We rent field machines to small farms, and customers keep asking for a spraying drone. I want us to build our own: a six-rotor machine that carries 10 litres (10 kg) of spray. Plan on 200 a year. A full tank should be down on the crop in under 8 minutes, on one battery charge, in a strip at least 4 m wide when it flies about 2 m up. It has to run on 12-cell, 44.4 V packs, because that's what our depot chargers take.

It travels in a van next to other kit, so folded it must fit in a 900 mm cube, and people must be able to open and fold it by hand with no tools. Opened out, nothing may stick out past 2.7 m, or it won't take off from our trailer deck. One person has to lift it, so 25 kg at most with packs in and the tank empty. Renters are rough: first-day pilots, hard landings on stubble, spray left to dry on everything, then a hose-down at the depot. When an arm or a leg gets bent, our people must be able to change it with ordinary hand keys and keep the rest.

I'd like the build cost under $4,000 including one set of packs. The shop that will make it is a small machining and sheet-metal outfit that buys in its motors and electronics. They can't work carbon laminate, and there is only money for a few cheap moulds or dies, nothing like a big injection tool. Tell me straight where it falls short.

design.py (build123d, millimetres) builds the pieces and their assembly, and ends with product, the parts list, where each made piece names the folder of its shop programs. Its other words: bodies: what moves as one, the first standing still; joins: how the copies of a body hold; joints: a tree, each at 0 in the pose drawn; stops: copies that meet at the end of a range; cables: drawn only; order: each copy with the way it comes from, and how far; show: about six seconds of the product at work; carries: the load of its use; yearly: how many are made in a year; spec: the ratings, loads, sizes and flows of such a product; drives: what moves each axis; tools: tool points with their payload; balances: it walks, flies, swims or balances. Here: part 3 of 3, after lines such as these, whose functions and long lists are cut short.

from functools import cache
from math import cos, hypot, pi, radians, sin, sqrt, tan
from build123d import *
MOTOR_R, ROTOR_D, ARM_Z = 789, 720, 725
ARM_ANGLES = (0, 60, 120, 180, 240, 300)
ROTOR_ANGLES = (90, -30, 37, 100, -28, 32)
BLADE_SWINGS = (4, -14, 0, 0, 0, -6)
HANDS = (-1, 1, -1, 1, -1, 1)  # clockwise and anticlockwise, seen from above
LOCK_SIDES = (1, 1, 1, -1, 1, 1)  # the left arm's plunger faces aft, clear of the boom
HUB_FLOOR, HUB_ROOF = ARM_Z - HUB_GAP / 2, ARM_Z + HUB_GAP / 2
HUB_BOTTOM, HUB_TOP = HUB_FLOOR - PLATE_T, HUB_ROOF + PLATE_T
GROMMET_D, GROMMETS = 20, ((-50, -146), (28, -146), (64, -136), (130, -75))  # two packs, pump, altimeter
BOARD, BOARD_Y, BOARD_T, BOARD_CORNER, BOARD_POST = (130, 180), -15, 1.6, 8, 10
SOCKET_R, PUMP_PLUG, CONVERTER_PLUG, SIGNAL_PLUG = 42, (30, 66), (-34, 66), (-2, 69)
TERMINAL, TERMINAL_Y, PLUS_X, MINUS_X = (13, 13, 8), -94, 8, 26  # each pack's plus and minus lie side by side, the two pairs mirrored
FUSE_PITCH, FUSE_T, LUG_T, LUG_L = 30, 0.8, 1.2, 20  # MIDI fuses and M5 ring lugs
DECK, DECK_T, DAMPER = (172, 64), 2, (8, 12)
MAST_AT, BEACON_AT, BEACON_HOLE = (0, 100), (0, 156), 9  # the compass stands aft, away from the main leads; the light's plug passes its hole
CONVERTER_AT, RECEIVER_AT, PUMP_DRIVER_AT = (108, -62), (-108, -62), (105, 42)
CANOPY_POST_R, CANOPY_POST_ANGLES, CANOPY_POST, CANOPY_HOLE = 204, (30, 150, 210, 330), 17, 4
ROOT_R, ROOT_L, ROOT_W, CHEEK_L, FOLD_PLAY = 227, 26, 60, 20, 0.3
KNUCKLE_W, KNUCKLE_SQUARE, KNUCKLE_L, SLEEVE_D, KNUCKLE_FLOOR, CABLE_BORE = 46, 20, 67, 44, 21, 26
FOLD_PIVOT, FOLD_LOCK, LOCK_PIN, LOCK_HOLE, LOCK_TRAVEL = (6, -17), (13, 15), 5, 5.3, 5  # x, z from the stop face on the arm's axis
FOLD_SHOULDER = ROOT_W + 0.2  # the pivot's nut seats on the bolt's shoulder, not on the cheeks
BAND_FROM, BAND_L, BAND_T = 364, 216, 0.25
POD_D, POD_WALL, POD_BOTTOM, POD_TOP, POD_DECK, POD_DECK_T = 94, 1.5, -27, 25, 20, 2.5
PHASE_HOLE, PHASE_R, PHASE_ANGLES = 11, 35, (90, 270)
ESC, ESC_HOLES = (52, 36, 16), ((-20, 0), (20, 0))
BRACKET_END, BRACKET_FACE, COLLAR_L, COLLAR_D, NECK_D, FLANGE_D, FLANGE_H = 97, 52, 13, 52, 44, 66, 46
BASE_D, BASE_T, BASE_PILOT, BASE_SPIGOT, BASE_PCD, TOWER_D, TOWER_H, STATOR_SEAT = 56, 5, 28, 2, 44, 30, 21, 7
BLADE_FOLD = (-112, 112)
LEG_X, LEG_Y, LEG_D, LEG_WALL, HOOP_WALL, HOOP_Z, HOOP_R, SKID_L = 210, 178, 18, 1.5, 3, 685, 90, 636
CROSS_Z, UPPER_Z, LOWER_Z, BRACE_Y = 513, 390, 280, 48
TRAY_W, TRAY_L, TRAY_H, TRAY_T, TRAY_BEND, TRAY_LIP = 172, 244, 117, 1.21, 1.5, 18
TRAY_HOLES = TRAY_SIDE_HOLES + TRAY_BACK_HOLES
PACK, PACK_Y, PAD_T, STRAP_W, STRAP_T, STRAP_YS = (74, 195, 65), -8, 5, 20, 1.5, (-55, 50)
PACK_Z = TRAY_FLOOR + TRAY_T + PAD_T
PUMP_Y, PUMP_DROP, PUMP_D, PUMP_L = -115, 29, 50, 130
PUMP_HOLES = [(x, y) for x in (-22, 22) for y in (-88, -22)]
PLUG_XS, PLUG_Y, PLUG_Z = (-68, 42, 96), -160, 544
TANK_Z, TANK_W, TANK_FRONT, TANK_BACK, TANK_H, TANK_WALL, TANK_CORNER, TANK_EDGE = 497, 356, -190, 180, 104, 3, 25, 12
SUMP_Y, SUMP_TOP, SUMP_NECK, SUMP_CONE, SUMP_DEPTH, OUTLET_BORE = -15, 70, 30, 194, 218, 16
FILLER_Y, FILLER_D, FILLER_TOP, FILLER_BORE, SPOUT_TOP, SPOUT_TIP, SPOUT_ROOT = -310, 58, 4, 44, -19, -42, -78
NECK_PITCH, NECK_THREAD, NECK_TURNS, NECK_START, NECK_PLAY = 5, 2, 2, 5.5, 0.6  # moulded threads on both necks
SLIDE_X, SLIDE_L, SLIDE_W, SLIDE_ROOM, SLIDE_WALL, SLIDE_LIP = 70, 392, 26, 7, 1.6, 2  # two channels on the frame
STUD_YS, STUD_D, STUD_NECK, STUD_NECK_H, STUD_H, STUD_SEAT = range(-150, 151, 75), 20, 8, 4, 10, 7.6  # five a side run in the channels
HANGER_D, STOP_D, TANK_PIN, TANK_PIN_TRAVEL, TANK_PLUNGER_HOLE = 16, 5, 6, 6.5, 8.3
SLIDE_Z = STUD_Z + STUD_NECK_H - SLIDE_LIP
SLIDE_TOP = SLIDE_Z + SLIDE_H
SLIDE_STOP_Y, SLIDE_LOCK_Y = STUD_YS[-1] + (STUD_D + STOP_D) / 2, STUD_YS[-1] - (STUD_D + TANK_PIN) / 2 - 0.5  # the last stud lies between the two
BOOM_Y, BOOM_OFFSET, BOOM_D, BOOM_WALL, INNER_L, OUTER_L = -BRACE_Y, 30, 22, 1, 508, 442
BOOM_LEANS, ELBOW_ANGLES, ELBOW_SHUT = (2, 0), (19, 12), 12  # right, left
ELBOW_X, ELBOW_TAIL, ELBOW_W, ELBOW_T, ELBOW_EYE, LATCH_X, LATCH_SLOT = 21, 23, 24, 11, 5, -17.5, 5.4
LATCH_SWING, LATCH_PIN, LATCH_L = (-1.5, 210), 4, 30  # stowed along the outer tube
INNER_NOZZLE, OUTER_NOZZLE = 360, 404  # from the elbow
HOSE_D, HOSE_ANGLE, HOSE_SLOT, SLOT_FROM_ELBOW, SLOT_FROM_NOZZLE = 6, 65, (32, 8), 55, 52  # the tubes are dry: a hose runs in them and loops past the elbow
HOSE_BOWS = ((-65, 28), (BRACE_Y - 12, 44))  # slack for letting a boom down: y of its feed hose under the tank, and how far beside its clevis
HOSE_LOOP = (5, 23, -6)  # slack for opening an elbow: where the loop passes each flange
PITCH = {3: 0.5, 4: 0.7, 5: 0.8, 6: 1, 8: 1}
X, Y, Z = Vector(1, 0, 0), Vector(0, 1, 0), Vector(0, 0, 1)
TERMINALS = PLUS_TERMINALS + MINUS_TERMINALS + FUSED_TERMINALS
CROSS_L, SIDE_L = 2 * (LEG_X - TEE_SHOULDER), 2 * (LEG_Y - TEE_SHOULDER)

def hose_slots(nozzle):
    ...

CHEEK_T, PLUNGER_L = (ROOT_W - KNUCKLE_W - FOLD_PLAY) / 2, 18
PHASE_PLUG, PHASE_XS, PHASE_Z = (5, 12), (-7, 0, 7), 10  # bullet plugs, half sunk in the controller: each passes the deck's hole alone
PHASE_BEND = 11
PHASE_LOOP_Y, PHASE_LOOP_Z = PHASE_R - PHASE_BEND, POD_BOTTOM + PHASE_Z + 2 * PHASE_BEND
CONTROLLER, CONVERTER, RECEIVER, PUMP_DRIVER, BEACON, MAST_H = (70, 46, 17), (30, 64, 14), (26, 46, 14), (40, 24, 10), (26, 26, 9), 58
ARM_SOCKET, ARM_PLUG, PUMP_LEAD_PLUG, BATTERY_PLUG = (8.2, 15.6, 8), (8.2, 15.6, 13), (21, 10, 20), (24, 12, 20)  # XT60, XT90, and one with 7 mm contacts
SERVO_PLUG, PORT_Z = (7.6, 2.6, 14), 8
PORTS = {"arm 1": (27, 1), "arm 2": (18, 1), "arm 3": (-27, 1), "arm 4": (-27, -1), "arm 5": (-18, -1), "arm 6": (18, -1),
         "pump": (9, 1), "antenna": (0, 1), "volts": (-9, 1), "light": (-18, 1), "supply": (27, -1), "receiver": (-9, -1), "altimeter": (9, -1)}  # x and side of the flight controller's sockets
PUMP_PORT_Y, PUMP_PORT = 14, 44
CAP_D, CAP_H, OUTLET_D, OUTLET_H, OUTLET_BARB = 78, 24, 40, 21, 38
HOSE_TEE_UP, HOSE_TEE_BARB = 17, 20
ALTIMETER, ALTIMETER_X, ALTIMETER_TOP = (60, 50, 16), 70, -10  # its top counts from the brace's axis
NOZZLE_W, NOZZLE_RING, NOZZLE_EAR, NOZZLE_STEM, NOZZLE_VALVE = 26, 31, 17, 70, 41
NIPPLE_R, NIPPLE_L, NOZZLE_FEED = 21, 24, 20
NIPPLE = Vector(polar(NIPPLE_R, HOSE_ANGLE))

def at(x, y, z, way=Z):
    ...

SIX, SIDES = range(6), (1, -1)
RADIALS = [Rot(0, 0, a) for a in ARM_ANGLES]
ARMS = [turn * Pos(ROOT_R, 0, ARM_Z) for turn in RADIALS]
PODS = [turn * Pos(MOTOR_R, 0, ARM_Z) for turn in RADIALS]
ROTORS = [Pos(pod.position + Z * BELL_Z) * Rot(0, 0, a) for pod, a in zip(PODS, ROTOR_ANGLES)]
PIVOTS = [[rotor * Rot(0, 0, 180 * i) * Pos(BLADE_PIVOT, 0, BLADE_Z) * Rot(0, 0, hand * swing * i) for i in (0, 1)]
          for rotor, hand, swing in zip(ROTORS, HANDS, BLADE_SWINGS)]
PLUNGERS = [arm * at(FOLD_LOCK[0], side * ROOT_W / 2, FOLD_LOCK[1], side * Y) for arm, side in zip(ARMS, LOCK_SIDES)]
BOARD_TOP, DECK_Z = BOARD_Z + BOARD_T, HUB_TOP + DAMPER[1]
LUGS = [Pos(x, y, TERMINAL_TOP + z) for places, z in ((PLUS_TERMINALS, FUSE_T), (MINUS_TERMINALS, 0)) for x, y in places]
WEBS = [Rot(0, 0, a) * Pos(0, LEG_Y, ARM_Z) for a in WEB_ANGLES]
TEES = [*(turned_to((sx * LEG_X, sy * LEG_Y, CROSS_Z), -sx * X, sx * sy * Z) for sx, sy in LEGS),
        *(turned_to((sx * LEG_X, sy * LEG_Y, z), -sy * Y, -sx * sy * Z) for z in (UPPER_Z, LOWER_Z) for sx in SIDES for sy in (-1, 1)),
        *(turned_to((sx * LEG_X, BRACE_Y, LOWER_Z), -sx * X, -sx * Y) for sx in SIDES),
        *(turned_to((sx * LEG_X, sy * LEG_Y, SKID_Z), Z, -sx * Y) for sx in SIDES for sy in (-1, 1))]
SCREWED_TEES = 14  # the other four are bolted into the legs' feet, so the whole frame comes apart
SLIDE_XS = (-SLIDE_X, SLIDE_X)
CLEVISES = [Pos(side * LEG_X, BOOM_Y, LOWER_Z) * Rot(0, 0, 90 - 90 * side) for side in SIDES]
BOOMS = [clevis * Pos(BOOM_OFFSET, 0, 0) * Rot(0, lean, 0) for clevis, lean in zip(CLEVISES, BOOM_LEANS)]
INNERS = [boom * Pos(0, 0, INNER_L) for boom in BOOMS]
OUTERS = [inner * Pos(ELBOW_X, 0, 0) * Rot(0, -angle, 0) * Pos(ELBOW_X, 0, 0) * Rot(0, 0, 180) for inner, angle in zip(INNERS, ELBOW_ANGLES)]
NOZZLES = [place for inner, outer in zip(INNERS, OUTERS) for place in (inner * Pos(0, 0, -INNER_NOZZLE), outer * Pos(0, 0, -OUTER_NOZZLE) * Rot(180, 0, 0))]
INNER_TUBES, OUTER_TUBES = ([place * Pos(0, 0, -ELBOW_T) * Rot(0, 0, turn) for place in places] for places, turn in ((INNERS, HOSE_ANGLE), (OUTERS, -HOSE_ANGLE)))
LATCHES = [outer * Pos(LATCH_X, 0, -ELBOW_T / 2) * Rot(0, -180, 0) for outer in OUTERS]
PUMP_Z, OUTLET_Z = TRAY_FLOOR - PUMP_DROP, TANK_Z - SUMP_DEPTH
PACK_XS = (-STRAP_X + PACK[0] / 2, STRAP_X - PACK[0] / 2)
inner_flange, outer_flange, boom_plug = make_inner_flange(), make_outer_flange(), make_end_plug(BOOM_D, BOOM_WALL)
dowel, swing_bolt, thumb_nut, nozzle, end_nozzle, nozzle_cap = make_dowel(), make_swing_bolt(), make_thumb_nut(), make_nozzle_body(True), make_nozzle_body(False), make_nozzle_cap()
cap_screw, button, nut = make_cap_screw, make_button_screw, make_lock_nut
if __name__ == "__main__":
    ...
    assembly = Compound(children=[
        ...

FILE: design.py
        *[place * at(0, 0, -OUTER_L, -Z) * boom_plug for place in OUTERS],  # Boom plug
        *[place * at(0, -ELBOW_W / 2, 0, Y) * dowel for place in LATCHES],  # Latch pin
        *[place * swing_bolt for place in LATCHES],  # Swing bolt
        *[place * Pos(0, 0, ELBOW_T / 2) * thumb_nut for place in LATCHES],  # Thumb nut
        *[place * nozzle for place in NOZZLES[0::2]],  # Nozzle body
        *[place * end_nozzle for place in NOZZLES[1::2]],  # End nozzle body
        *[place * at(-NOZZLE_EAR, -8, 0, -Y) * cap_screw(4, 16) for place in NOZZLES],  # Nozzle screw
        *[place * at(NOZZLE_STEM, 0, 0, X) * nozzle_cap for place in NOZZLES],  # Nozzle cap
    ])


# ================================================================ The product

def spot(place, *point):
    """A point of a place, in the product's frame."""
    return [round(v, 3) for v in (place * Pos(*point)).position]


def way_of(place, way):
    return [round(v, 6) for v in (place * Pos(way)).position - place.position]


def one(name, k):
    return f"{name}-{k + 1}"


def some(name, k, each):
    """The copies that belong to the k-th of several like units."""
    return [one(name, k * each + i) for i in range(each)]


def kit(k, *names):
    return [copy for name in names for copy in (some(name[0], k, name[1]) if isinstance(name, tuple) else [one(name, k)])]


def blade_of(k, i):
    return one("Blade CCW" if k % 2 else "Blade CW", k // 2 * 2 + i)


def thread(d, start, end, male=False):
    return {"male": male, "d": d, "pitch": PITCH[d], "from": list(start), "to": list(end)}


def made(material, finish, **more):
    return {"material": material, "finish": finish, **more}


def bought(name, finish=None, material=None, grams=None, **more):
    return {key: value for key, value in {"bought": name, "finish": finish, "material": material, "grams": grams, **more}.items() if value}


def standard(size):
    """Screws and nuts are stainless, for they stand in the spray."""
    if size.startswith(("ISO7380", "ISO4762")):
        return bought(f"{size} A2", "stainless steel", STAINLESS)
    return bought(size, "stainless steel", STAINLESS) if size.startswith(("ISO", "STUD")) else bought(size)


ALU, TUBE_ALU, LAMINATE, STAINLESS = "aluminium 6061-T6", "aluminium 7075-T6", "phenolic laminate", "stainless steel 304"
BLACK, RED, BLUE, BRIGHT = "#18181a anodised aluminium", "#e03a2c anodised aluminium", "#2a7df0 anodised aluminium", "aluminium"
MADE = {
    "Lower plate": made(ALU, BLACK), "Upper plate": made(ALU, BLACK), "Hub web": made("aluminium 5052-H32", BLACK), "Controller deck": made(LAMINATE, "black plastic"),
    "Spacer": made(ALU, BLACK), "Power board": made("FR4", "green"), "Canopy": made("ASA", "#ee4a4e plastic"),
    "Arm root": made(ALU, BRIGHT), "Arm knuckle": made(ALU, BRIGHT), "Arm tube": made(TUBE_ALU, "#3c3c40 anodised aluminium"), "Arm band": made("PET", "white plastic", flexible=True),
    "Pod bracket": made(ALU, BLACK), "Pod cup": made(ALU, BLACK), "Pod cover": made("aluminium 5052-H32", BLACK),
    "Motor base": made(ALU, BLACK), "Motor shaft": made("stainless steel 303", "stainless steel"), "Motor bell": made(ALU, BLACK),
    "Prop hub": made(ALU, RED), "Prop cap": made(ALU, RED), "Blade pin": made("stainless steel 303", "stainless steel"),
    "Battery tray": made("aluminium 5052-H32", BLACK), "Battery pad": made("foam", "black foam"),
    "Hoop": made(ALU, BRIGHT), "Saddle": made(ALU, BRIGHT), "Tee": made("aluminium A380", "#c8cacc paint"), "Skid": made(ALU, BRIGHT),
    "Cross rail": made(ALU, BLUE), "Upper rail": made(ALU, BLUE), "Lower rail": made(ALU, BLUE), "Brace": made(ALU, BLUE), "Leg sleeve": made("PVC", "#2a7df0 plastic"),
    "Tank": made("HDPE", "#e2e2e8 plastic"),
    "Tank slide": made("aluminium 6063-T6", BRIGHT), "Hanger": made(ALU, BLACK), "Tank stud": made("acetal (POM)", "white plastic"),
    "Boom bracket": made(ALU, BLACK), "Boom root": made(ALU, BLACK), "Inner boom": made(ALU, BLACK), "Outer boom": made(ALU, BLACK),
    "Inner flange": made(ALU, BLACK), "Outer flange": made(ALU, BLACK),
}
STANDARD = {
    "ISO7380 M3x4": ["Dog screw"], "ISO7380 M3x6": ["Board screw", "Deck screw", "Damper screw", "Controller screw"], "ISO7380 M3x8": ["Post screw", "Canopy screw", "Cover screw", "Pump screw"],
    "ISO7380 M4x8": ["Lower root screw", "Upper root screw", "Motor screw", "Shaft screw"], "ISO7380 M4x10": ["Tray screw", "Antenna screw"], "ISO7380 M4x16": ["Slide screw"],
    "ISO7380 M4x25": ["Prop screw", "Tee screw", "Skid bolt"], "ISO7380 M4x30": ["Clevis screw"],
    "ISO7380 M5x6": ["Blade bolt"], "ISO7380 M5x8": ["Lug screw", "Fuse screw"], "ISO7380 M5x10": ["Lower spacer screw", "Upper spacer screw"],
    "ISO4762 M3x12": ["Pinch screw"], "ISO4762 M3x25": ["Bracket screw"], "ISO4762 M4x16": ["Nozzle screw"], "ISO4762 M4x30": ["Elbow bolt"],
    "ISO4762 M5x40": ["Hoop bolt"], "ISO4762 M6x35": ["Boom bolt"],
    "ISO10511 M4": ["Tray nut", "Skid nut", "Hanger nut", "Elbow nut"], "ISO7040 M5": ["Fold nut"], "ISO7040 M6": ["Boom nut"],
    "ISO7089 M5": ["Fold washer"], "NYLON M4": ["Elbow washer"], "NYLON M8": ["Blade washer"],
    "STUD M4x30": ["Hanger stud"], "STUD M5x8": ["Stop stud"], "ISO2338 4x24": ["Latch pin"], "BEARING 6900": ["Bearing outer ring", "Bearing inner ring"],
}
TANK_PLUNGER = "self-clinching spring plunger, hardened 6 mm pin, a quarter turn holds it back"
NOZZLE_THREAD = [thread(4, (-NOZZLE_EAR, 0.75, 0), (-NOZZLE_EAR, 8, 0))]
PLUNGER, PUMP = "indexing plunger M8 x 1, sprung and hardened 5 mm pin", "diaphragm pump with DC motor 44 V 40 W, 1.4 l/min at 3 bar"
MOTOR = "frameless outrunner motor 8314, 36 slots, 42 magnets, 100 rpm/V, 44 V, 26 A, 40 A peak"
UNITS = {
    "Stator": bought(MOTOR, "copper", "electrical steel M270-35A", 270),
    "Magnet ring": bought(MOTOR, "steel", "mild steel S235", 95),
    "Disc spring": bought("disc spring DIN 2093 C16, 16 x 8.2 x 0.4", "stainless steel", "stainless spring steel 301", flexible=True),
    "Boom spring": bought("disc spring DIN 2093 A12.5, 12.5 x 6.2 x 0.7", "stainless steel", "stainless spring steel 301", flexible=True),
    "Wave washer": bought("wave spring washer 10.2 x 13.5, 1.2 high when free, 30 N at 0.5", "stainless steel", "stainless spring steel 301", flexible=True),
    "Boom washer": bought("fibre friction washer 6.4 x 18 x 1.6", "black plastic", LAMINATE), "Pressure washer": bought("large washer ISO 7093 M6", "stainless steel", STAINLESS),
    "Fold bolt": bought("shoulder screw ISO 7379 6 x 60, M5", "stainless steel", STAINLESS, threads=[thread(5, (0, 0, -FOLD_SHOULDER), (0, 0, -FOLD_SHOULDER - 9.5), True)]),
    **{f"Blade {hand}": bought(f"folding propeller blade 28 inch {hand}, carbon and epoxy with a steel bush, balanced in pairs", "#46484a plastic", "carbon fibre", 48) for hand in ("CW", "CCW")},
    "Shaft washer": bought("large washer ISO 7093 M4", "stainless steel", STAINLESS),
    "Speed controller": bought("brushless speed controller for 6 to 14 cells, 61 V 80 A, potted", "black plastic", "aluminium 6061-T6", 70, threads=[thread(3, (x, y, 0), (x, y, 6)) for x, y in ESC_HOLES]),
    "Plunger": bought(PLUNGER, "stainless steel", STAINLESS, 7, threads=[thread(8, (0, 0, 0), (0, 0, 0.35 - CHEEK_T), True)]),
    "Lock pin": bought(PLUNGER, "stainless steel", "stainless steel 420", 11),
    "Grommet": bought("grommet for a 20 mm hole", "black rubber", "rubber EPDM"),
    "Edge trim": bought("rubber edge trim, U section for 1.2 mm sheet, 160 long", "black rubber", "rubber EPDM"),
    "Main fuse": bought("MIDI bolt-down fuse 150 A 70 V", "black plastic", "PA6-GF30", 5), "Cable lug": bought("crimp ring lug M5 for 10 mm2, tinned", "steel", "copper"),
    "Terminal": bought("board terminal M5, 25 pins, 250 A", "steel", "brass C360", threads=[thread(5, (0, 0, 0), (0, 0, TERMINAL[2]))]),
    "Signal plug": bought("keyed signal plug", "black plastic", "PA6"), "Phase plug": bought("bullet plug 4 mm, 60 A, sleeved", "black plastic", "brass C360", 1),
    "Pump driver": bought("brushed motor speed controller 61 V 5 A with servo pulse input and screw terminals, off without a signal, potted", "black plastic", ALU, 15),
    "Cable tie": bought("cable tie 3.6 x 100", "black plastic", "PA6"),
    "Board post": bought("hexagon spacer M3 x 10", BLACK, ALU, threads=[thread(3, (0, 0, 0), (0, 0, BOARD_POST))]),
    "Canopy post": bought("hexagon spacer M3 x 17", BLACK, ALU, threads=[thread(3, (0, 0, 0), (0, 0, CANOPY_POST))]),
    "Damper": bought("rubber bobbin mount 8 x 12, M3", "black rubber", "rubber NR", 2, threads=[thread(3, (0, 0, 0), (0, 0, 5.6)), thread(3, (0, 0, DAMPER[1]), (0, 0, DAMPER[1] - 5.6))]),
    "Arm socket": bought("XT60 board socket 60 A", "#f5a623 plastic", "PA6", 3), "Arm plug": bought("XT60 plug 60 A", "#f5a623 plastic", "PA6", 4),
    "Lead plug": bought("keyed battery plug with 7 mm contacts, 150 A", "#f5a623 plastic", "PA6", 14), "Lead socket": bought("keyed anti-spark battery socket with 7 mm contacts, 150 A", "#f5a623 plastic", "PA6", 14),
    "Pump plug": bought("XT90 plug 90 A", "#f5a623 plastic", "PA6", 8), "Pump socket": bought("XT90 socket 90 A", "#f5a623 plastic", "PA6", 7),
    "Balance plug": bought("balance plug, 14 poles in two rows", "white plastic", "PA6", 1),
    "Flight controller": bought("flight controller with gyroscopes, accelerometers and barometer, 5 V 3 W", "dark grey plastic", "ABS", 70),
    "Converter": bought("step-down converter 80 V to 5 V 5 A", BLACK, ALU, 40), "Receiver": bought("radio receiver 2.4 GHz with an external stub antenna, 5 V 0.5 W", "black plastic", "ABS", 15),
    "Status light": bought("LED status light 5 V 1 W", "clear", "PC", 8),
    "Antenna": bought("satellite antenna with compass on its mast, 5 V 0.5 W", "white plastic", "ABS", 50, threads=[thread(4, (0, 0, 0), (0, 0, 11))]),
    "Battery": bought("lithium polymer battery pack, 12 cells, 44.4 V 8 Ah 25 C, with protection and thermistor", "#26262a plastic", "PVC", 1900),
    "Battery strap": bought("hook-and-loop strap 20 x 500", "black fabric", "fabric", 10),
    "Pump": bought(PUMP, "black plastic", "PP", 210, threads=[thread(3, (x, y - PUMP_Y, PUMP_DROP), (x, y - PUMP_Y, PUMP_DROP - 8)) for x, y in PUMP_HOLES]),
    "Pump rotor": bought(PUMP, "steel", "mild steel S235", 130),
    "Hose tee": bought("hose tee 8 to 6 mm with union nuts and pipe clip 18", "black plastic", "acetal (POM)"),
    "Altimeter": bought("downward radar altimeter, sealed, with plug and pipe clip 18, 5 V 2 W", "black plastic", "ABS", 80),
    "Arm strap": bought("double-sided hook-and-loop strap 20 x 250", "black fabric", "fabric", 4),
    "Skid plug": bought("ribbed tube plug 18", "white plastic", "LDPE"), "Boom plug": bought("tube plug 22", "black plastic", "PVC"),
    "Crush sleeve": bought("spacer sleeve 6 x 4.3 x 16", "stainless steel", STAINLESS),
    "Rivet nut": bought("closed-end rivet nut M4 with a seal under its head", "stainless steel", STAINLESS, set=True, threads=[thread(4, (0, 0, 1), (0, 0, -11))]),
    "Tank plunger": bought(TANK_PLUNGER, "stainless steel", STAINLESS), "Tank lock": bought(TANK_PLUNGER, "stainless steel", "stainless steel 420"),
    "Filler cap": bought("vented tank cap 62 with gasket and two-way breather valve, air in at 5 mbar, relief at 30 mbar", "#2b93ea plastic", "PP"),
    "Tank outlet": bought("tank outlet 34 with gasket, strainer and self-closing hose coupling", "black plastic", "PP"),
    "Swing bolt": bought("eye bolt DIN 444 M4 x 30", "stainless steel", STAINLESS, threads=[thread(4, (0, 0, 5), (0, 0, LATCH_L), True)]),
    "Thumb nut": bought("knurled thumb nut M4 with a nylon locking insert", "stainless steel", STAINLESS, threads=[thread(4, (0, 0, 0), (0, 0, 12))]),

    "Nozzle body": bought("dry-boom nozzle body for 22 mm tube with anti-drip valve, two union nuts for 6 mm hose", "black plastic", "acetal (POM)", 45, threads=NOZZLE_THREAD),
    "End nozzle body": bought("dry-boom nozzle body for 22 mm tube with anti-drip valve, one union nut for 6 mm hose", "black plastic", "acetal (POM)", 44, threads=NOZZLE_THREAD),
    "Nozzle cap": bought("nozzle cap with 110 degree fan tip, 0.35 l/min at 3 bar", "#19c27f plastic", "acetal (POM)", 12),
}
SIDE_NAMES, TANK_LOCKS = ("right", "left"), ("left tank lock", "right tank lock")
STUDS, NOZZLE_BODIES = len(STUD_YS), ("Nozzle body", "End nozzle body")
LATCH_NUT_SHUT = round(ELBOW_T / PITCH[4] * 360) + 5  # degrees from where it clamps the stowed bolt
LATCH_NUT_OPEN = LATCH_NUT_SHUT + 900


def bodies():
    out = {"frame": ["Lower plate-1"]}
    for k in SIX:
        out[f"arm {k + 1}"] = kit(k, "Arm knuckle", "Arm tube", ("Dog screw", 2), "Pod bracket", "Pinch screw", ("Bracket screw", 4), "Pod cup", "Pod cover", ("Cover screw", 3), "Speed controller",
                                  ("Controller screw", 2), ("Phase plug", 3), "Motor base", ("Motor screw", 4), "Stator", ("Bearing outer ring", 2)) + [one("Arm band", k // 3)] * (k % 3 == 0)
        out[f"lock pin {k + 1}"] = [one("Lock pin", k)]
        out[f"rotor {k + 1}"] = kit(k, "Motor bell", "Magnet ring", "Motor shaft", "Shaft washer", "Shaft screw", ("Bearing inner ring", 2), "Wave washer", "Prop hub", ("Blade pin", 2), "Prop cap", ("Prop screw", 2), ("Blade washer", 4), ("Disc spring", 4), ("Blade bolt", 2))
        out.update({f"blade {k + 1}{letter}": [blade_of(k, i)] for i, letter in enumerate("ab")})
    for k, side in enumerate(SIDE_NAMES):
        nozzles = [[one(body, k)] + kit(2 * k + i, "Nozzle screw", "Nozzle cap") for i, body in enumerate(NOZZLE_BODIES)]
        out[f"{side} inner boom"] = kit(k, "Boom root", "Inner boom", "Inner flange", "Elbow bolt", "Elbow nut", "Elbow washer") + nozzles[0]
        out[f"{side} outer boom"] = kit(k, "Outer flange", "Outer boom", "Boom plug", "Latch pin") + nozzles[1]
        out[f"{side} swing bolt"], out[f"{side} thumb nut"] = [one("Swing bolt", k)], [one("Thumb nut", k)]
    out["tank"] = ["Tank-1"] + kit(0, *[(name, 2 * STUDS) for name in ("Rivet nut", "Tank stud", "Slide screw")])
    out.update({name: [one("Tank lock", k)] for k, name in enumerate(TANK_LOCKS)})
    return {**out, "filler cap": ["Filler cap-1"], "tank outlet": ["Tank outlet-1"], "pump shaft": ["Pump rotor-1"]}


def joint(name, kind, on, moves, place, axis, **more):
    return {"name": name, "type": kind, "on": on, "moves": moves, "at": spot(place, 0, 0, 0), "axis": way_of(place, axis), **more}


def joints():
    out = []
    for k in SIX:
        n, hand = k + 1, HANDS[k]
        across = {f"rotor {n}": hand * ((ARM_ANGLES[k] + 180 - ROTOR_ANGLES[k]) % 180 - 90), f"blade {n}b": -BLADE_SWINGS[k]}
        out += [joint(f"lock {n}", "slide", "frame", f"lock pin {n}", PLUNGERS[k], Z, range=[0, LOCK_TRAVEL], holds_by=kit(k, "Plunger", "Lock pin")),
                joint(f"fold {n}", "hinge", "frame", f"arm {n}", ARMS[k] * Pos(FOLD_PIVOT[0], 0, FOLD_PIVOT[1]), Y, range=[0, 90],
                      after={f"lock {n}": LOCK_TRAVEL, **across}, holds_by=kit(k, "Lock pin", "Arm knuckle")),
                joint(f"rotor {n}", "hinge", f"arm {n}", f"rotor {n}", ROTORS[k], hand * Z)]
        out += [joint(f"blade {n}{letter}", "hinge", f"rotor {n}", f"blade {n}{letter}", PIVOTS[k][i], hand * Z, range=[angle - i * BLADE_SWINGS[k] for angle in BLADE_FOLD],
                      holds_by=[one("Blade washer", 4 * k + 2 * i + 1), blade_of(k, i)]) for i, letter in enumerate("ab")]
    for k, side in enumerate(SIDE_NAMES):
        # Friction holds a boom upright; let down, it lies on its stop. Its elbow is opened on the way down, not afterwards
        out += [joint(f"{side} boom", "hinge", "frame", f"{side} inner boom", BOOMS[k], Y, range=[-BOOM_LEANS[k], 90 - BOOM_LEANS[k]],
                      after={f"{side} elbow": ELBOW_SHUT - ELBOW_ANGLES[k]}, holds_by=[one("Boom washer", 2 * k), one("Boom root", k)]),
                joint(f"{side} elbow", "hinge", f"{side} inner boom", f"{side} outer boom", INNERS[k] * Pos(ELBOW_X, 0, 0), -Y,
                      range=[ELBOW_SHUT - ELBOW_ANGLES[k], 180 - ELBOW_ANGLES[k]], holds_by=kit(k, "Elbow washer", "Outer flange")),
                joint(f"{side} latch", "hinge", f"{side} outer boom", f"{side} swing bolt", LATCHES[k], Y, range=list(LATCH_SWING), after={f"{side} latch nut": LATCH_NUT_OPEN}, holds_by=kit(k, "Thumb nut", "Outer flange")),
                joint(f"{side} latch nut", "screw", f"{side} swing bolt", f"{side} thumb nut", LATCHES[k], Z, pitch=PITCH[4], range=[0, 12960], comes_out=True)]
    out += [joint(name, "slide", "frame", name, Pos(x, SLIDE_LOCK_Y, SLIDE_TOP), Z, range=[0, TANK_PIN_TRAVEL], holds_by=kit(k, "Tank plunger", "Tank lock")) for k, (name, x) in enumerate(zip(TANK_LOCKS, SLIDE_XS))]
    return out + [joint("tank", "slide", "frame", "tank", Pos(SLIDE_X, 0, SLIDE_Z), -Y, range=[0, SLIDE_L], comes_out=True, after={name: TANK_PIN_TRAVEL for name in TANK_LOCKS},
                        holds_by=["Tank lock-1", one("Tank stud", STUDS - 1)]),
                  joint("filler cap", "screw", "tank", "filler cap", Pos(0, FILLER_Y, TANK_Z), Z, pitch=NECK_PITCH, range=[0, 1440], comes_out=True),
                  joint("tank outlet", "screw", "tank", "tank outlet", Pos(0, SUMP_Y, OUTLET_Z), -Z, pitch=NECK_PITCH, range=[0, 1440], comes_out=True),
                  joint("pump", "hinge", "frame", "pump shaft", Pos(0, PUMP_Y, PUMP_Z), Y)]


def stops():
    out = []
    for k in SIX:
        out += [{"joint": f"fold {k + 1}", "at": angle, "between": kit(k, "Arm knuckle", "Arm root")} for angle in (0, 90)]
        out += [{"joint": f"blade {k + 1}{letter}", "at": angle, "between": [blade_of(k, i), one("Prop hub", k)]} for i, letter in enumerate("ab") for angle in (end - i * BLADE_SWINGS[k] for end in BLADE_FOLD)]
    for k, side in enumerate(SIDE_NAMES):
        out += [{"joint": f"{side} boom", "at": angle - BOOM_LEANS[k], "between": kit(k, "Boom root", "Boom bracket")} for angle in (0, 90)]
        out += [{"joint": f"{side} elbow", "at": angle - ELBOW_ANGLES[k], "between": kit(k, "Outer flange", "Inner flange")} for angle in (ELBOW_SHUT, 180)]
    return out + [{"joint": "tank", "at": 0, "between": [one("Tank stud", STUDS - 1), "Stop stud-1"]}]


def joins():
    out = [[part, "Upper plate-1", "glue"] for part in ("Converter-1", "Receiver-1")]
    out += [["Flight controller-1", "Controller deck-1", "glue"], ["Status light-1", "Lower plate-1", "glue"], ["Pump driver-1", "Lower plate-1", "glue"],
            ["Battery pad-1", "Battery tray-1", "glue"], ["Edge trim-1", "Battery tray-1", "glue"], ["Hose tee-1", "Brace-1", "clamp"], ["Altimeter-1", "Brace-1", "clamp"]]
    out += [[one("Battery strap", i), part, "tie"] for i in (0, 1) for part in ("Battery-1", "Battery-2", "Battery tray-1")]
    out += [[one("Arm strap", i), one("Upper rail", i), "tie"] for i in (0, 1)] + [[one("Arm strap", 2 + i), one("Cross rail", i // 2), "tie"] for i in range(4)]
    out += [kit(i, "Lead plug", "Lead socket") + ["press"] for i in (0, 1)] + [["Pump plug-1", "Pump socket-1", "press"]] + [[one("Arm band", i), one("Arm tube", 3 * i), "glue"] for i in (0, 1)]
    out += [[block, "Power board-1", "solder"] for block in every("Terminal", len(TERMINALS))] + [[plug, "Flight controller-1", "press"] for plug in every("Signal plug", len(PORTS))]
    for k in SIX:
        out += [kit(k, "Arm tube", "Arm knuckle") + ["glue"], kit(k, "Pod bracket", "Arm tube") + ["clamp"], kit(k, "Stator", "Motor base") + ["glue"], kit(k, "Magnet ring", "Motor bell") + ["glue"],
                kit(k, "Motor shaft", "Motor bell") + ["press"], [one("Arm socket", k), "Power board-1", "solder"], kit(k, "Arm plug", "Arm socket") + ["press"]]
        out += [[ring, one("Motor base", k), "press"] for ring in some("Bearing outer ring", k, 2)] + [[pin, one("Prop hub", k), "press"] for pin in some("Blade pin", k, 2)]
        out += [[plug, one("Speed controller", k), "press"] for plug in some("Phase plug", k, 3)]
    rails = kit(0, ("Cross rail", 2), ("Upper rail", 2), ("Lower rail", 2), "Brace", ("Skid", 2))
    out += [[tee, name, "glue"] for k, name in enumerate(rails) for tee in some("Tee", k, 2)]
    out += [[one("Skid plug", i), one("Skid", i // 2), "press"] for i in range(4)]
    out += [[part, one("Tank slide", k), "press"] for k in (0, 1) for part in kit(k, ("Hanger stud", 2), "Stop stud", "Tank plunger")]
    out += [[nut, "Tank-1", "crimp"] for nut in every("Rivet nut", 2 * STUDS)]
    for k in (0, 1):
        out += [kit(k, *pair) + ["glue"] for pair in (("Boom root", "Inner boom"), ("Inner flange", "Inner boom"), ("Outer flange", "Outer boom"), ("Boom plug", "Outer boom"))]
        out += [kit(k, "Latch pin", "Outer flange") + ["press"], kit(k, "Boom bracket", "Lower rail") + ["glue"]]
        out += [kit(k, body, boom) + ["clamp"] for body, boom in zip(NOZZLE_BODIES, ("Inner boom", "Outer boom"))]
    return out + [[one("Nozzle cap", i), one(NOZZLE_BODIES[i % 2], i // 2), "press"] for i in range(4)]  # a quarter-turn bayonet with a gasket


def put(copies, way=None, travel=30, place=Pos(), **more):
    step = {"put": [copies] if isinstance(copies, str) else copies, **more}
    return step if way is None else {**step, "from": way_of(place, way), "travel": travel}


def group(name, *steps):
    return {"group": name, "steps": list(steps)}


def every(name, count):
    return some(name, 0, count)


def arm_steps(k):
    arm, side, n = ARMS[k], LOCK_SIDES[k], k + 1
    lower, upper = (kit(2 * k + i, "Bearing outer ring", "Bearing inner ring") for i in (0, 1))
    return [
        group(f"bell {n}", put(one("Motor bell", k)), put(one("Magnet ring", k), -Z), put(one("Motor shaft", k), Z, 40)),
        group(f"motor {n}", put(one("Motor base", k)), put(lower, -Z, 12), put(upper, Z, 12), put(one("Stator", k), Z), put(one("Wave washer", k), Z, 10), put(f"@bell {n}", Z, 40),
              put(one("Shaft washer", k), -Z, 10), put(one("Shaft screw", k), -Z, 15)),
        group(f"cover {n}", put(one("Pod cover", k)), put(one("Speed controller", k), Z, 10), put(some("Controller screw", k, 2), -Z, 12), put(some("Phase plug", k, 3), Y, 10, arm)),
        group(f"pod {n}", put(one("Pod cup", k)), put(f"@motor {n}", Z), put(some("Motor screw", k, 4), -Z, 60), put(one("Pod bracket", k), -X, 30, arm),
              put(some("Bracket screw", k, 4), -X, 75, arm), put(f"@cover {n}", -Z), put(some("Cover screw", k, 3), -Z, 15)),
        group(f"arm {n}", put(one("Arm tube", k)), *[put(one("Arm band", k // 3), -X, BAND_FROM, arm)] * (k % 3 == 0), put(one("Arm knuckle", k), -X, 55, arm), put(f"@pod {n}", X, 55, arm),
              put(some("Dog screw", k, 2), -Z, 15), put(one("Pinch screw", k), Z, 40)),
        put(f"@arm {n}", X, 30, arm), put(one("Fold bolt", k), -side * Y, 72, arm), put(one("Fold washer", k), side * Y, 12, arm),
        put(one("Fold nut", k), side * Y, 12, arm), put(kit(k, "Plunger", "Lock pin"), side * Y, 20, arm)]


def propeller_steps(k):
    washers, springs = some("Blade washer", k, 4), some("Disc spring", k, 4)
    return [group(f"propeller {k + 1}", put(one("Prop hub", k)), put(some("Blade pin", k, 2), -Z, 22), put(springs[0::2], Z, 15), put(springs[1::2], Z, 15),
                  put(washers[0::2], Z, 15), put([blade_of(k, 0), blade_of(k, 1)], Z), put(washers[1::2], Z, 15),
                  put(one("Prop cap", k), Z, 15), put(some("Blade bolt", k, 2), Z, 25)),
            put(f"@propeller {k + 1}", Z, 15), put(some("Prop screw", k, 2), Z)]


def frame_steps():
    def tee_screws(*numbers):
        return [put(one("Tee screw", i), -X, 30, TEES[i]) for i in numbers]

    def with_tees(name, k, way):
        return [put(one("Tee", 2 * k), way, 25), put(one("Tee", 2 * k + 1), -way, 25)]

    out = [put(every("Saddle", 4), -Z, 15), put(every("Hoop", 2), -Z), put(some("Saddle", 1, 4), -Z, 15), put(every("Hoop bolt", 4), -Z, 45)]
    for k in (0, 1):
        out += [group(f"cross rail {k + 1}", put(one("Cross rail", k)), *[put(strap, way, LEG_X) for strap, way in zip(some("Arm strap", 1 + k, 2), (X, -X))], *with_tees("Cross rail", k, X)), put(f"@cross rail {k + 1}", -Z, CROSS_Z), *tee_screws(2 * k, 2 * k + 1)]
    for k in (0, 1):
        out += [group(f"slide {k + 1}", put(one("Tank slide", k)), put(some("Hanger stud", k, 2), -Z, 40), put(one("Stop stud", k), Z, 12), put(kit(k, "Tank plunger", "Tank lock"), Z, 12),
                      put(some("Hanger", k, 2), Z, 35)),
                put(f"@slide {k + 1}", -Z, 35), put(some("Crush sleeve", k, 2), Z), put(some("Hanger nut", k, 2), Z, 12)]
    out += [put(every("Leg sleeve", 4), -Z, CROSS_Z)]
    for k in (0, 1):
        out += [group(f"upper rail {k + 1}", put(one("Upper rail", k)), put(one("Arm strap", k), Y, LEG_Y), *with_tees("Upper rail", 2 + k, -Y)), put(f"@upper rail {k + 1}", -Z, UPPER_Z), *tee_screws(4 + 2 * k, 5 + 2 * k)]
    out += [group("lower rails", put("Brace-1"), put("Hose tee-1", X, LEG_X), put("Altimeter-1", X, LEG_X), *with_tees("Brace", 6, X), put(every("Lower rail", 2), -Y, SIDE_L), *tee_screws(12, 13),
                  put(every("Boom bracket", 2), -Y, LEG_Y), *[put(one("Clevis screw", k), -X, 35, CLEVISES[k]) for k in (0, 1)], *with_tees("Lower rail", 4, -Y), *with_tees("Lower rail", 5, -Y)),
            put("@lower rails", -Z, LOWER_Z), *tee_screws(8, 9, 10, 11)]
    for k in (0, 1):
        out += [group(f"skid {k + 1}", put(one("Skid", k)), *[put(one(name, first + 2 * k + i), way, travel) for name, first, travel in (("Tee", SCREWED_TEES, LEG_Y), ("Skid plug", 0, 20)) for i, way in enumerate((-Y, Y))]),
                put(f"@skid {k + 1}", -Z), put(some("Skid bolt", k, 2), -Y), put(some("Skid nut", k, 2), Y, 12)]
    return out


def boom_steps(k):
    inner, outer, name = INNERS[k], OUTERS[k], SIDE_NAMES[k]

    def nozzle_steps(i):
        return [put(one(NOZZLE_BODIES[i % 2], k), -Z, 170, (inner, outer)[i % 2]), put(one("Nozzle screw", i), -Y, 25, NOZZLES[i]), put(one("Nozzle cap", i), X, 15, NOZZLES[i])]

    return [group(f"{name} outer boom", put(one("Outer boom", k)), put(one("Outer flange", k), Z, 30, outer), *nozzle_steps(2 * k + 1), put(one("Boom plug", k), -Z, 20, outer),
                  put(one("Swing bolt", k), -X, 20, outer), put(one("Latch pin", k), Y, 30, outer), put(one("Thumb nut", k), -Z, 30, outer)),
            group(f"{name} boom", put(one("Inner boom", k)), *nozzle_steps(2 * k), put(one("Inner flange", k), Z, 30, inner), put(one("Boom root", k), -Z, 30, inner),
                  put(one("Elbow washer", k), -Y, 20, inner), put(f"@{name} outer boom", X, 30, inner),
                  put(one("Elbow bolt", k), -Y, 35, inner), put(one("Elbow nut", k), Y, 12, inner)),
            put(f"@{name} boom", X, 30, CLEVISES[k]), put(some("Boom washer", k, 2), -Z, 25), put(one("Pressure washer", k), -Z, 25), put(one("Boom bolt", k), -Y, 45, CLEVISES[k]),
            *[put(spring, Y, 18, CLEVISES[k]) for spring in some("Boom spring", k, 2)], put(one("Boom nut", k), Y, 18, CLEVISES[k])]


def order():
    return [
        put("Lower plate-1"), put(every("Grommet", len(GROMMETS)), Z, 10), put(every("Arm root", 6), Z, 10), put(every("Lower root screw", 24), -Z, 15),
        *[step for k in SIX for step in (group(f"web {k + 1}", put(one("Hub web", k)), put(some("Spacer", k, 2), -Y, 20, WEBS[k])), put(f"@web {k + 1}", Z, 55))],
        put(every("Lower spacer screw", 8), -Z, 15), put(every("Board post", 4), Z, 60), put(every("Board screw", 4), -Z, 12),
        group("power board", put("Power board-1"), put(every("Arm socket", 6), Z, 10), put(every("Terminal", len(TERMINALS)), Z, 10)), put("@power board", Z, 60), put(some("Board screw", 1, 4), Z, 50),
        put(every("Main fuse", 2), Z, 40), put(every("Fuse screw", 2), Z, 40), put(every("Cable lug", 4), Z, 40), put(every("Lug screw", 4), Z, 40), put("Pump driver-1", Z, 60), put("Status light-1", -Z, 10),
        group("tray", put("Battery tray-1"), put(["Pump-1", "Pump rotor-1"], -Z, 10), put(every("Pump screw", 4), Z, TRAY_H), put("Battery pad-1", Z, TRAY_H), put("Edge trim-1", -Y, 15)),
        put("@tray", -Z, 15), put(every("Tray screw", len(TRAY_HOLES)), Z, 60), put(every("Tray nut", len(TRAY_HOLES)), -Z, 15), *frame_steps(),
        *[step for k in SIX for step in arm_steps(k)], put(every("Arm plug", 6), Z, 40), put(every("Cable tie", 2), in_place="tied"),
        group("upper plate", put("Upper plate-1"), put(every("Damper", 4), Z, 10), put(every("Damper screw", 4), -Z, 15), put("Antenna-1", Z, 10), put("Antenna screw-1", -Z, 15),
              put(every("Canopy post", 4), Z, 15), put(every("Post screw", 4), -Z, 15)),
        put("@upper plate", Z, 15), put(every("Upper root screw", 24), Z, 15), put(every("Upper spacer screw", 12), Z, 15),
        put("Controller deck-1", Z, 110), put(every("Deck screw", 4), Z, 12), put(["Flight controller-1", "Converter-1", "Receiver-1"], Z),
        *[put([one("Signal plug", i) for i, (_, side) in enumerate(PORTS.values()) if side == way], way * Y, 12) for way in SIDES],
        put("Canopy-1", Z, 130), put(every("Canopy screw", 4), Z, 15), *boom_steps(0), *boom_steps(1),
        group("tank", put("Tank-1"), put(every("Rivet nut", 2 * STUDS), Z, 25), put(every("Tank stud", 2 * STUDS), Z, 15), put(every("Slide screw", 2 * STUDS), Z, 20),
              put("Tank outlet-1", -Z, 25, lead=NECK_PITCH, at=[0, SUMP_Y, OUTLET_Z]), put("Filler cap-1", Z, 25, lead=NECK_PITCH, at=[0, FILLER_Y, TANK_Z])),
        put("@tank", -Y, SLIDE_L, aside={pin: [0, 0, TANK_PIN_TRAVEL] for pin in every("Tank lock", 2)}), put(every("Battery", 2), -Y, TRAY_L), put(every("Battery strap", 2), in_place="tied"),
        put(every("Balance plug", 2), -Y, 20), put(every("Lead socket", 2) + ["Pump socket-1"], Y, 20), put(every("Lead plug", 2) + ["Pump plug-1"], Z, 10),
        *[step for k in SIX for step in propeller_steps(k)]]


def run(body, place, *points):
    """Points (x, y, z, direction) of a cable on one body."""
    return [[body, spot(place, x, y, z), way_of(place, Vector(way).normalized())] for x, y, z, way in points]


def cable(d, colour, through):
    return {"d": d, "finish": colour if colour == "clear" else f"{colour} plastic", "through": through}


def fixed(d, colour, *points):
    return cable(d, colour, run("frame", Pos(), *points))


# Rails and loads:
#   44.4 V (50.4 charged), 91 A in hover with a full tank, 240 A with all motors at their peak: two 12-cell packs in parallel, charged and plugged in as a set.
#   Each pack, 46 A in hover and 120 A at the peak: 8 AWG pair, 150 A anti-spark plug (the isolator), lugs, its own 150 A fuse on the power board. One pack alone can hover.
#   Each motor, 40 A peak: XT60 socket on the board, 12 AWG pair in the arm, 61 V 80 A controller in the pod, three phase wires on bullet plugs.
#   Pump, 1 A: 3 A fuse and XT30 socket on the board, pump driver, its own pair and plug.
#   5 V, 1.6 A: fuse on the board, converter, flight controller; from there receiver, antenna with compass, altimeter and status light.
#   Signals, each on a keyed plug in the flight controller: servo pulses to the six speed controllers and the pump driver; battery voltage from the board.
#   Every power plug has its minus on the side with the cut corners, so either pack fits either lead.
#   Plus and minus run side by side everywhere, so that their fields cancel at the compass.
#   The arm's leads bow out in the hub; folding the arm takes up that slack.
#   Stop: disarming by radio cuts all seven drives. There are no brakes or encoders.
def cables():
    out, plug_top, esc_top, fc_z = [], BOARD_TOP + ARM_SOCKET[2] + ARM_PLUG[2], POD_BOTTOM + ESC[2], DECK_Z + DECK_T + PORT_Z

    def signal(name):
        x, side = PORTS[name]
        return x, side * (CONTROLLER[1] + SERVO_PLUG[2]) / 2, fc_z, side * Y

    def to_hatch(name):
        x, y, z, way = signal(name)
        return (x, y, z, way), (x, y + 12 * way.Y, HUB_TOP + 6, -Z)

    for k, bow in enumerate((-1, -1, 1, 1, -1, 1)):
        arm, turn, pod = f"arm {k + 1}", RADIALS[k], PODS[k]
        for y, colour in ((-3.6, "red"), (3.6, "black")):
            out.append(cable(4, colour, run("frame", turn, (SOCKET_R, y, plug_top, Z), (SOCKET_R + 14, y, plug_top + 12, X), (125, 40 * bow + 0.6 * y, HUB_FLOOR + 10, X), (ROOT_R - 36, y, ARM_Z - 2, X))
                             + run(arm, ARMS[k], (12, y, -2, X), (KNUCKLE_L, y, -2, X)) + run(arm, pod, (-BRACKET_END, y, 2, X), (-30, y, 2, X), (-16, y, esc_top, -Z))))
        out.append(cable(2.2, "white", run("frame", Pos(), *to_hatch(arm))
                         + run("frame", turn, (84, 12 * bow, ARM_Z + 14, X), (132, 42 * bow, ARM_Z + 4, X), (ROOT_R - 36, 0, ARM_Z + 5, X)) + run(arm, ARMS[k], (12, 0, 5, X), (KNUCKLE_L, 0, 5, X))
                         + run(arm, pod, (-BRACKET_END, 0, 7, X), (-24, 0, 7, X), (-6, 0, esc_top, -Z))))
        # The phase wires loop back over the controller to the far hole, so that the cover drops far enough to plug them in
        out += [cable(3, "black", run(arm, pod, (x, (ESC[1] + PHASE_PLUG[1]) / 2, POD_BOTTOM + PHASE_Z, Y), (0.8 * x, PHASE_R, PHASE_LOOP_Z - PHASE_BEND, Z),
                                      (0.45 * x, PHASE_LOOP_Y, PHASE_LOOP_Z, -Y), (0.45 * x, -PHASE_LOOP_Y, PHASE_LOOP_Z, -Y),
                                      (0.45 * x, -PHASE_R, PHASE_LOOP_Z + PHASE_BEND, Z), (0.45 * x, -PHASE_R, POD_DECK + STATOR_SEAT - 2.5, Z))) for x in PHASE_XS]

    def lead(i, dx, crossed=False):
        """From above a grommet down to its plug; a crossed pair takes half a twist on the way."""
        (x, y), plug = GROMMETS[i], PLUG_XS[i]
        top = x + 0.7 * (-dx if crossed else dx)
        twist = [((x + plug) / 2, (y + PLUG_Y) / 2 + dx, 648, (plug + dx - top, PLUG_Y - y, -60))] * crossed
        return (top, y, HUB_FLOOR + 4, -Z), (top, y, HUB_BOTTOM - 8, -Z), *twist, (plug + dx, PLUG_Y, 605, -Z), (plug + dx, PLUG_Y, PLUG_Z + BATTERY_PLUG[2], -Z)

    for i, crossed in enumerate((True, False)):  # the board's two pairs are mirrored, the plugs and packs are not
        x, plug = PACK_XS[i], PLUG_XS[i]
        for lug, dx, colour in ((LUGS[i], -5, "red"), (LUGS[2 + i], 5, "black")):
            out.append(cable(6.3, colour, run("frame", lug, (0, -LUG_L, 3.6, -Y)) + run("frame", Pos(), *lead(i, dx, crossed))))
            out.append(fixed(6.3, colour, (x - 10 + dx, PACK_Y - PACK[1] / 2, PACK_Z + 45, -Y), ((x + plug) / 2 + dx, -128, PACK_Z, -Z), (plug + dx, -124, 528, -Z),
                             (plug + dx, -142, 507, -Y), (plug + dx, PLUG_Y, PLUG_Z - BATTERY_PLUG[2], Z)))
    driver_x, driver_y, driver_z = *PUMP_DRIVER_AT, HUB_FLOOR + PUMP_DRIVER[2]
    converter_end = CONVERTER_AT[1] + CONVERTER[1] / 2
    for dx, colour in ((-5, "red"), (5, "black")):
        out.append(fixed(2.5, colour, (PUMP_PLUG[0] + dx / 2, PUMP_PLUG[1], BOARD_TOP, Z), (60, 56 + dx / 2, ARM_Z + 7, X), (driver_x - 12, driver_y + dx / 2, driver_z, -Z)))
        out.append(fixed(2.5, colour, (driver_x + 12 + dx / 2, driver_y, driver_z, Z), (100 + dx / 2, -20, ARM_Z + 8, -Y), (66 + 0.7 * dx, -115, ARM_Z - 2, -Y), *lead(2, dx)))
        out.append(fixed(2.5, colour, (PLUG_XS[2] + dx, PLUG_Y, PLUG_Z - PUMP_LEAD_PLUG[2], -Z), (PLUG_XS[2] + dx, PLUG_Y + 16, 511, Y), (70, -40 + dx, 535, (-0.5, 1, 0.3)), (PUMP_D / 2 - 3, dx, PUMP_Z, -X)))
        out.append(fixed(2, colour, (CONVERTER_PLUG[0] + dx / 2, CONVERTER_PLUG[1], BOARD_TOP, Z), (10, 42 + dx / 2, HUB_ROOF - 2, (1, -0.4, 0)), (60, dx / 2, HUB_TOP + 5, X),
                         (CONVERTER_AT[0] + dx / 2, converter_end, HUB_TOP + 8, -Y)))
        x, y, z, _ = signal("supply")
        out.append(fixed(2, colour, (CONVERTER_AT[0] - CONVERTER[0] / 2, CONVERTER_AT[1] + dx / 2, HUB_TOP + 8, -X), (x + 24, y - 22 + dx / 2, z - 4, -X), (x + dx / 4, y, z, Y)))
    out += [fixed(3, "white", (x + 16, PACK_Y - PACK[1] / 2, PACK_Z + 52, -Y), (x + 16, -130, PACK_Z + 36, -Z)) for x in PACK_XS]
    out += [fixed(2.5, "white", *to_hatch("volts"), (*SIGNAL_PLUG, BOARD_TOP, -Z)),
            fixed(2.2, "white", *to_hatch("pump"), (50, 44, HUB_ROOF - 8, X), (driver_x, driver_y, driver_z, -Z)),
            fixed(2.5, "black", signal("receiver"), (-45, -56, fc_z - 4, -X), (RECEIVER_AT[0] + RECEIVER[0] / 2, RECEIVER_AT[1], HUB_TOP + 8, -X)),
            fixed(3, "black", signal("antenna"), (0, MAST_AT[1] - 18, HUB_TOP + 45, Z), (0, MAST_AT[1] - 18, HUB_TOP + MAST_H, Z)),
            fixed(2.5, "black", *to_hatch("light"), (-14, 70, ARM_Z + 12, Y), (-8, 120, ARM_Z + 4, Y), (*BEACON_AT, HUB_FLOOR + 4, -Z), (*BEACON_AT, HUB_BOTTOM, -Z))]
    out.append(fixed(2.5, "black", signal("altimeter"), (30, -88, HUB_ROOF - 6, (1, -0.3, -0.3)), (85, -92, HUB_ROOF - 8, (1, 0.1, 0)), (*GROMMETS[3], HUB_FLOOR + 4, -Z),
                     (*GROMMETS[3], HUB_BOTTOM - 8, -Z), (172, -10, 600, (0.4, 0.5, -1)), (190, 5, 490, -Z), (190, 5, 350, -Z), (150, 24, LOWER_Z - 5, (-1, 0.2, -0.5)),
                     (ALTIMETER_X + ALTIMETER[0] / 2, BRACE_Y - 18, LOWER_Z - 18, -X)))

    port_y, gap, tee_z = PUMP_Y + PUMP_PORT_Y, TANK_W / 2 + 11, LOWER_Z + HOSE_TEE_UP
    out.append(cable(10, "clear", run("tank", Pos(), (-OUTLET_BARB, SUMP_Y, OUTLET_Z - 9, -X)) + run("frame", Pos(), (-105, SUMP_Y, 320, (-1, 0, 1)), (-gap, SUMP_Y, 415, Z), (-gap, SUMP_Y, TANK_Z, Z),
                                                                                                       (-150, -40, 540, (1, -0.8, 0.3)), (-PUMP_PORT, port_y, PUMP_Z, X))))
    out.append(fixed(8, "clear", (PUMP_PORT, port_y, PUMP_Z, X), (145, -55, 540, (1, 0.7, -0.3)), (gap, -30, TANK_Z - 10, -Z), (gap, -30, 415, -Z), (130, 40, 350, (-1, 1, -0.5)),
                     (35, 125, 305, (-1, 0, -0.1)), (0, BRACE_Y + HOSE_TEE_BARB, tee_z, -Y)))

    def in_tube(nozzle):
        """In at the slot by the nozzle and out at the slot by the elbow."""
        high, low = hose_slots(nozzle)
        wall = (BOOM_D - BOOM_WALL) / 2
        return [(wall, 0, low, (-0.6, 0, 1)), (0, 0, low + 34, Z), (0, 0, high - 34, Z), (wall, 0, high, (0.5, 0, 1))]

    for k, (side, name) in enumerate(zip(SIDES, SIDE_NAMES)):
        inner, outer = f"{name} inner boom", f"{name} outer boom"
        (bow, beside), (loop_x, loop_y, loop_z) = HOSE_BOWS[k], HOSE_LOOP
        out.append(cable(HOSE_D, "clear", run("frame", Pos(), (side * HOSE_TEE_BARB, BRACE_Y, tee_z, side * X), (side * 120, bow, tee_z + 2, (side, -0.4, 0)))
                         + run("frame", CLEVISES[k], (-10, beside, 22, X)) + run(inner, BOOMS[k], (NIPPLE.X, NIPPLE.Y + 8, 62, (0, -0.3, 1))) + run(inner, NOZZLES[2 * k], (NIPPLE.X, NIPPLE.Y, -NIPPLE_L, Z))))
        out.append(cable(HOSE_D, "clear", run(inner, NOZZLES[2 * k], (NIPPLE.X, NIPPLE.Y, NIPPLE_L, Z)) + run(inner, INNER_TUBES[k], *in_tube(INNER_NOZZLE))
                         + run(inner, INNERS[k], (loop_x, loop_y, loop_z, (0.3, 0, 1))) + run(outer, OUTERS[k], (loop_x, -loop_y, loop_z, (-0.3, 0, -1)))
                         + run(outer, OUTER_TUBES[k], *[(x, y, z, -Vector(way)) for x, y, z, way in in_tube(OUTER_NOZZLE)[::-1]])
                         + run(outer, NOZZLES[2 * k + 1], (NIPPLE.X, NIPPLE.Y, -NIPPLE_L, Z))))
    return out


def spray(turns):
    return {**{f"rotor {k + 1}": 360 * turns for k in SIX}, "pump": 360 * turns}


def unfold(boom, elbow):
    return {name: angle for k, side in enumerate(SIDE_NAMES) for name, angle in ((f"{side} boom", boom - BOOM_LEANS[k]), (f"{side} elbow", elbow - ELBOW_ANGLES[k]))}


def latch(swing, nut):
    return {name: angle for side in SIDE_NAMES for name, angle in ((f"{side} latch", swing), (f"{side} latch nut", nut))}


product = {
    "name": "Six-rotor crop sprayer, 10 litres",
    "yearly": 200,
    "pieces": {**{name: {"folder": name.lower().replace(" ", "_"), **piece} for name, piece in MADE.items()},
               **{name: standard(size) for size, names in STANDARD.items() for name in names}, **UNITS},
    "bodies": bodies(),
    "joins": joins(),
    "joints": joints(),
    "stops": stops(),
    # 100 rpm/V gives 0.095 N m an ampere: 2.5 N m at 26 A, 3.8 at 40 A. Hovering full takes 2 N m; 3600 rpm take 3.5 N m and 40 V.
    "drives": [*({"joint": f"rotor {k + 1}", "by": kit(k, "Stator", "Magnet ring"), "rated": 2.5, "peak": 3.8, "speed": 21600} for k in SIX),
               {"joint": "pump", "by": ["Pump-1", "Pump rotor-1"], "rated": 0.1, "peak": 0.25, "speed": 18000}],
    "tools": [{"on": "Tank-1", "at": [0, 0, TANK_Z - TANK_H / 2], "payload_kg": 10}],
    "balances": True,  # it flies
    "carries": [{"on": ["Tank-1"], "newtons": 100}],
    "cables": cables(),
    "order": order(),
    "show": [{"move": {**unfold(50, 90), **latch(0, LATCH_NUT_OPEN)}, "seconds": 1}, {"move": unfold(90, 180), "seconds": 1}, {"move": latch(180, LATCH_NUT_OPEN), "seconds": 0.4},
             {"move": {**latch(180, LATCH_NUT_SHUT), **spray(1)}, "seconds": 0.8}, {"move": spray(9), "seconds": 3, "steady": True}],
    "spec": {"grams": 18500,
             "volts": 44.4, "watts": 4050,
             "loads": [{"in": "Tank-1", "bar": 0.03}, {"in": "Nozzle body-1", "bar": 3}],  # the tank is vented
             "flows": [{"of": "water", "bar": 0.03, "in": [0, FILLER_Y, TANK_Z - 5], "out": [2 - OUTLET_BARB, SUMP_Y, OUTLET_Z - 9], "bore": 5},
                       {"of": "water", "bar": 3, "in": [2 - PUMP_PORT, PUMP_Y + PUMP_PORT_Y, PUMP_Z], "out": [PUMP_PORT - 2, PUMP_Y + PUMP_PORT_Y, PUMP_Z], "bore": 4},
                       *({"of": "water", "bar": 3, "in": spot(nozzle, NIPPLE.X, NIPPLE.Y, 2 - NIPPLE_L), "out": spot(nozzle, NOZZLE_STEM + 18, 0, 0), "bore": 3} for nozzle in NOZZLES[:2])]},
}
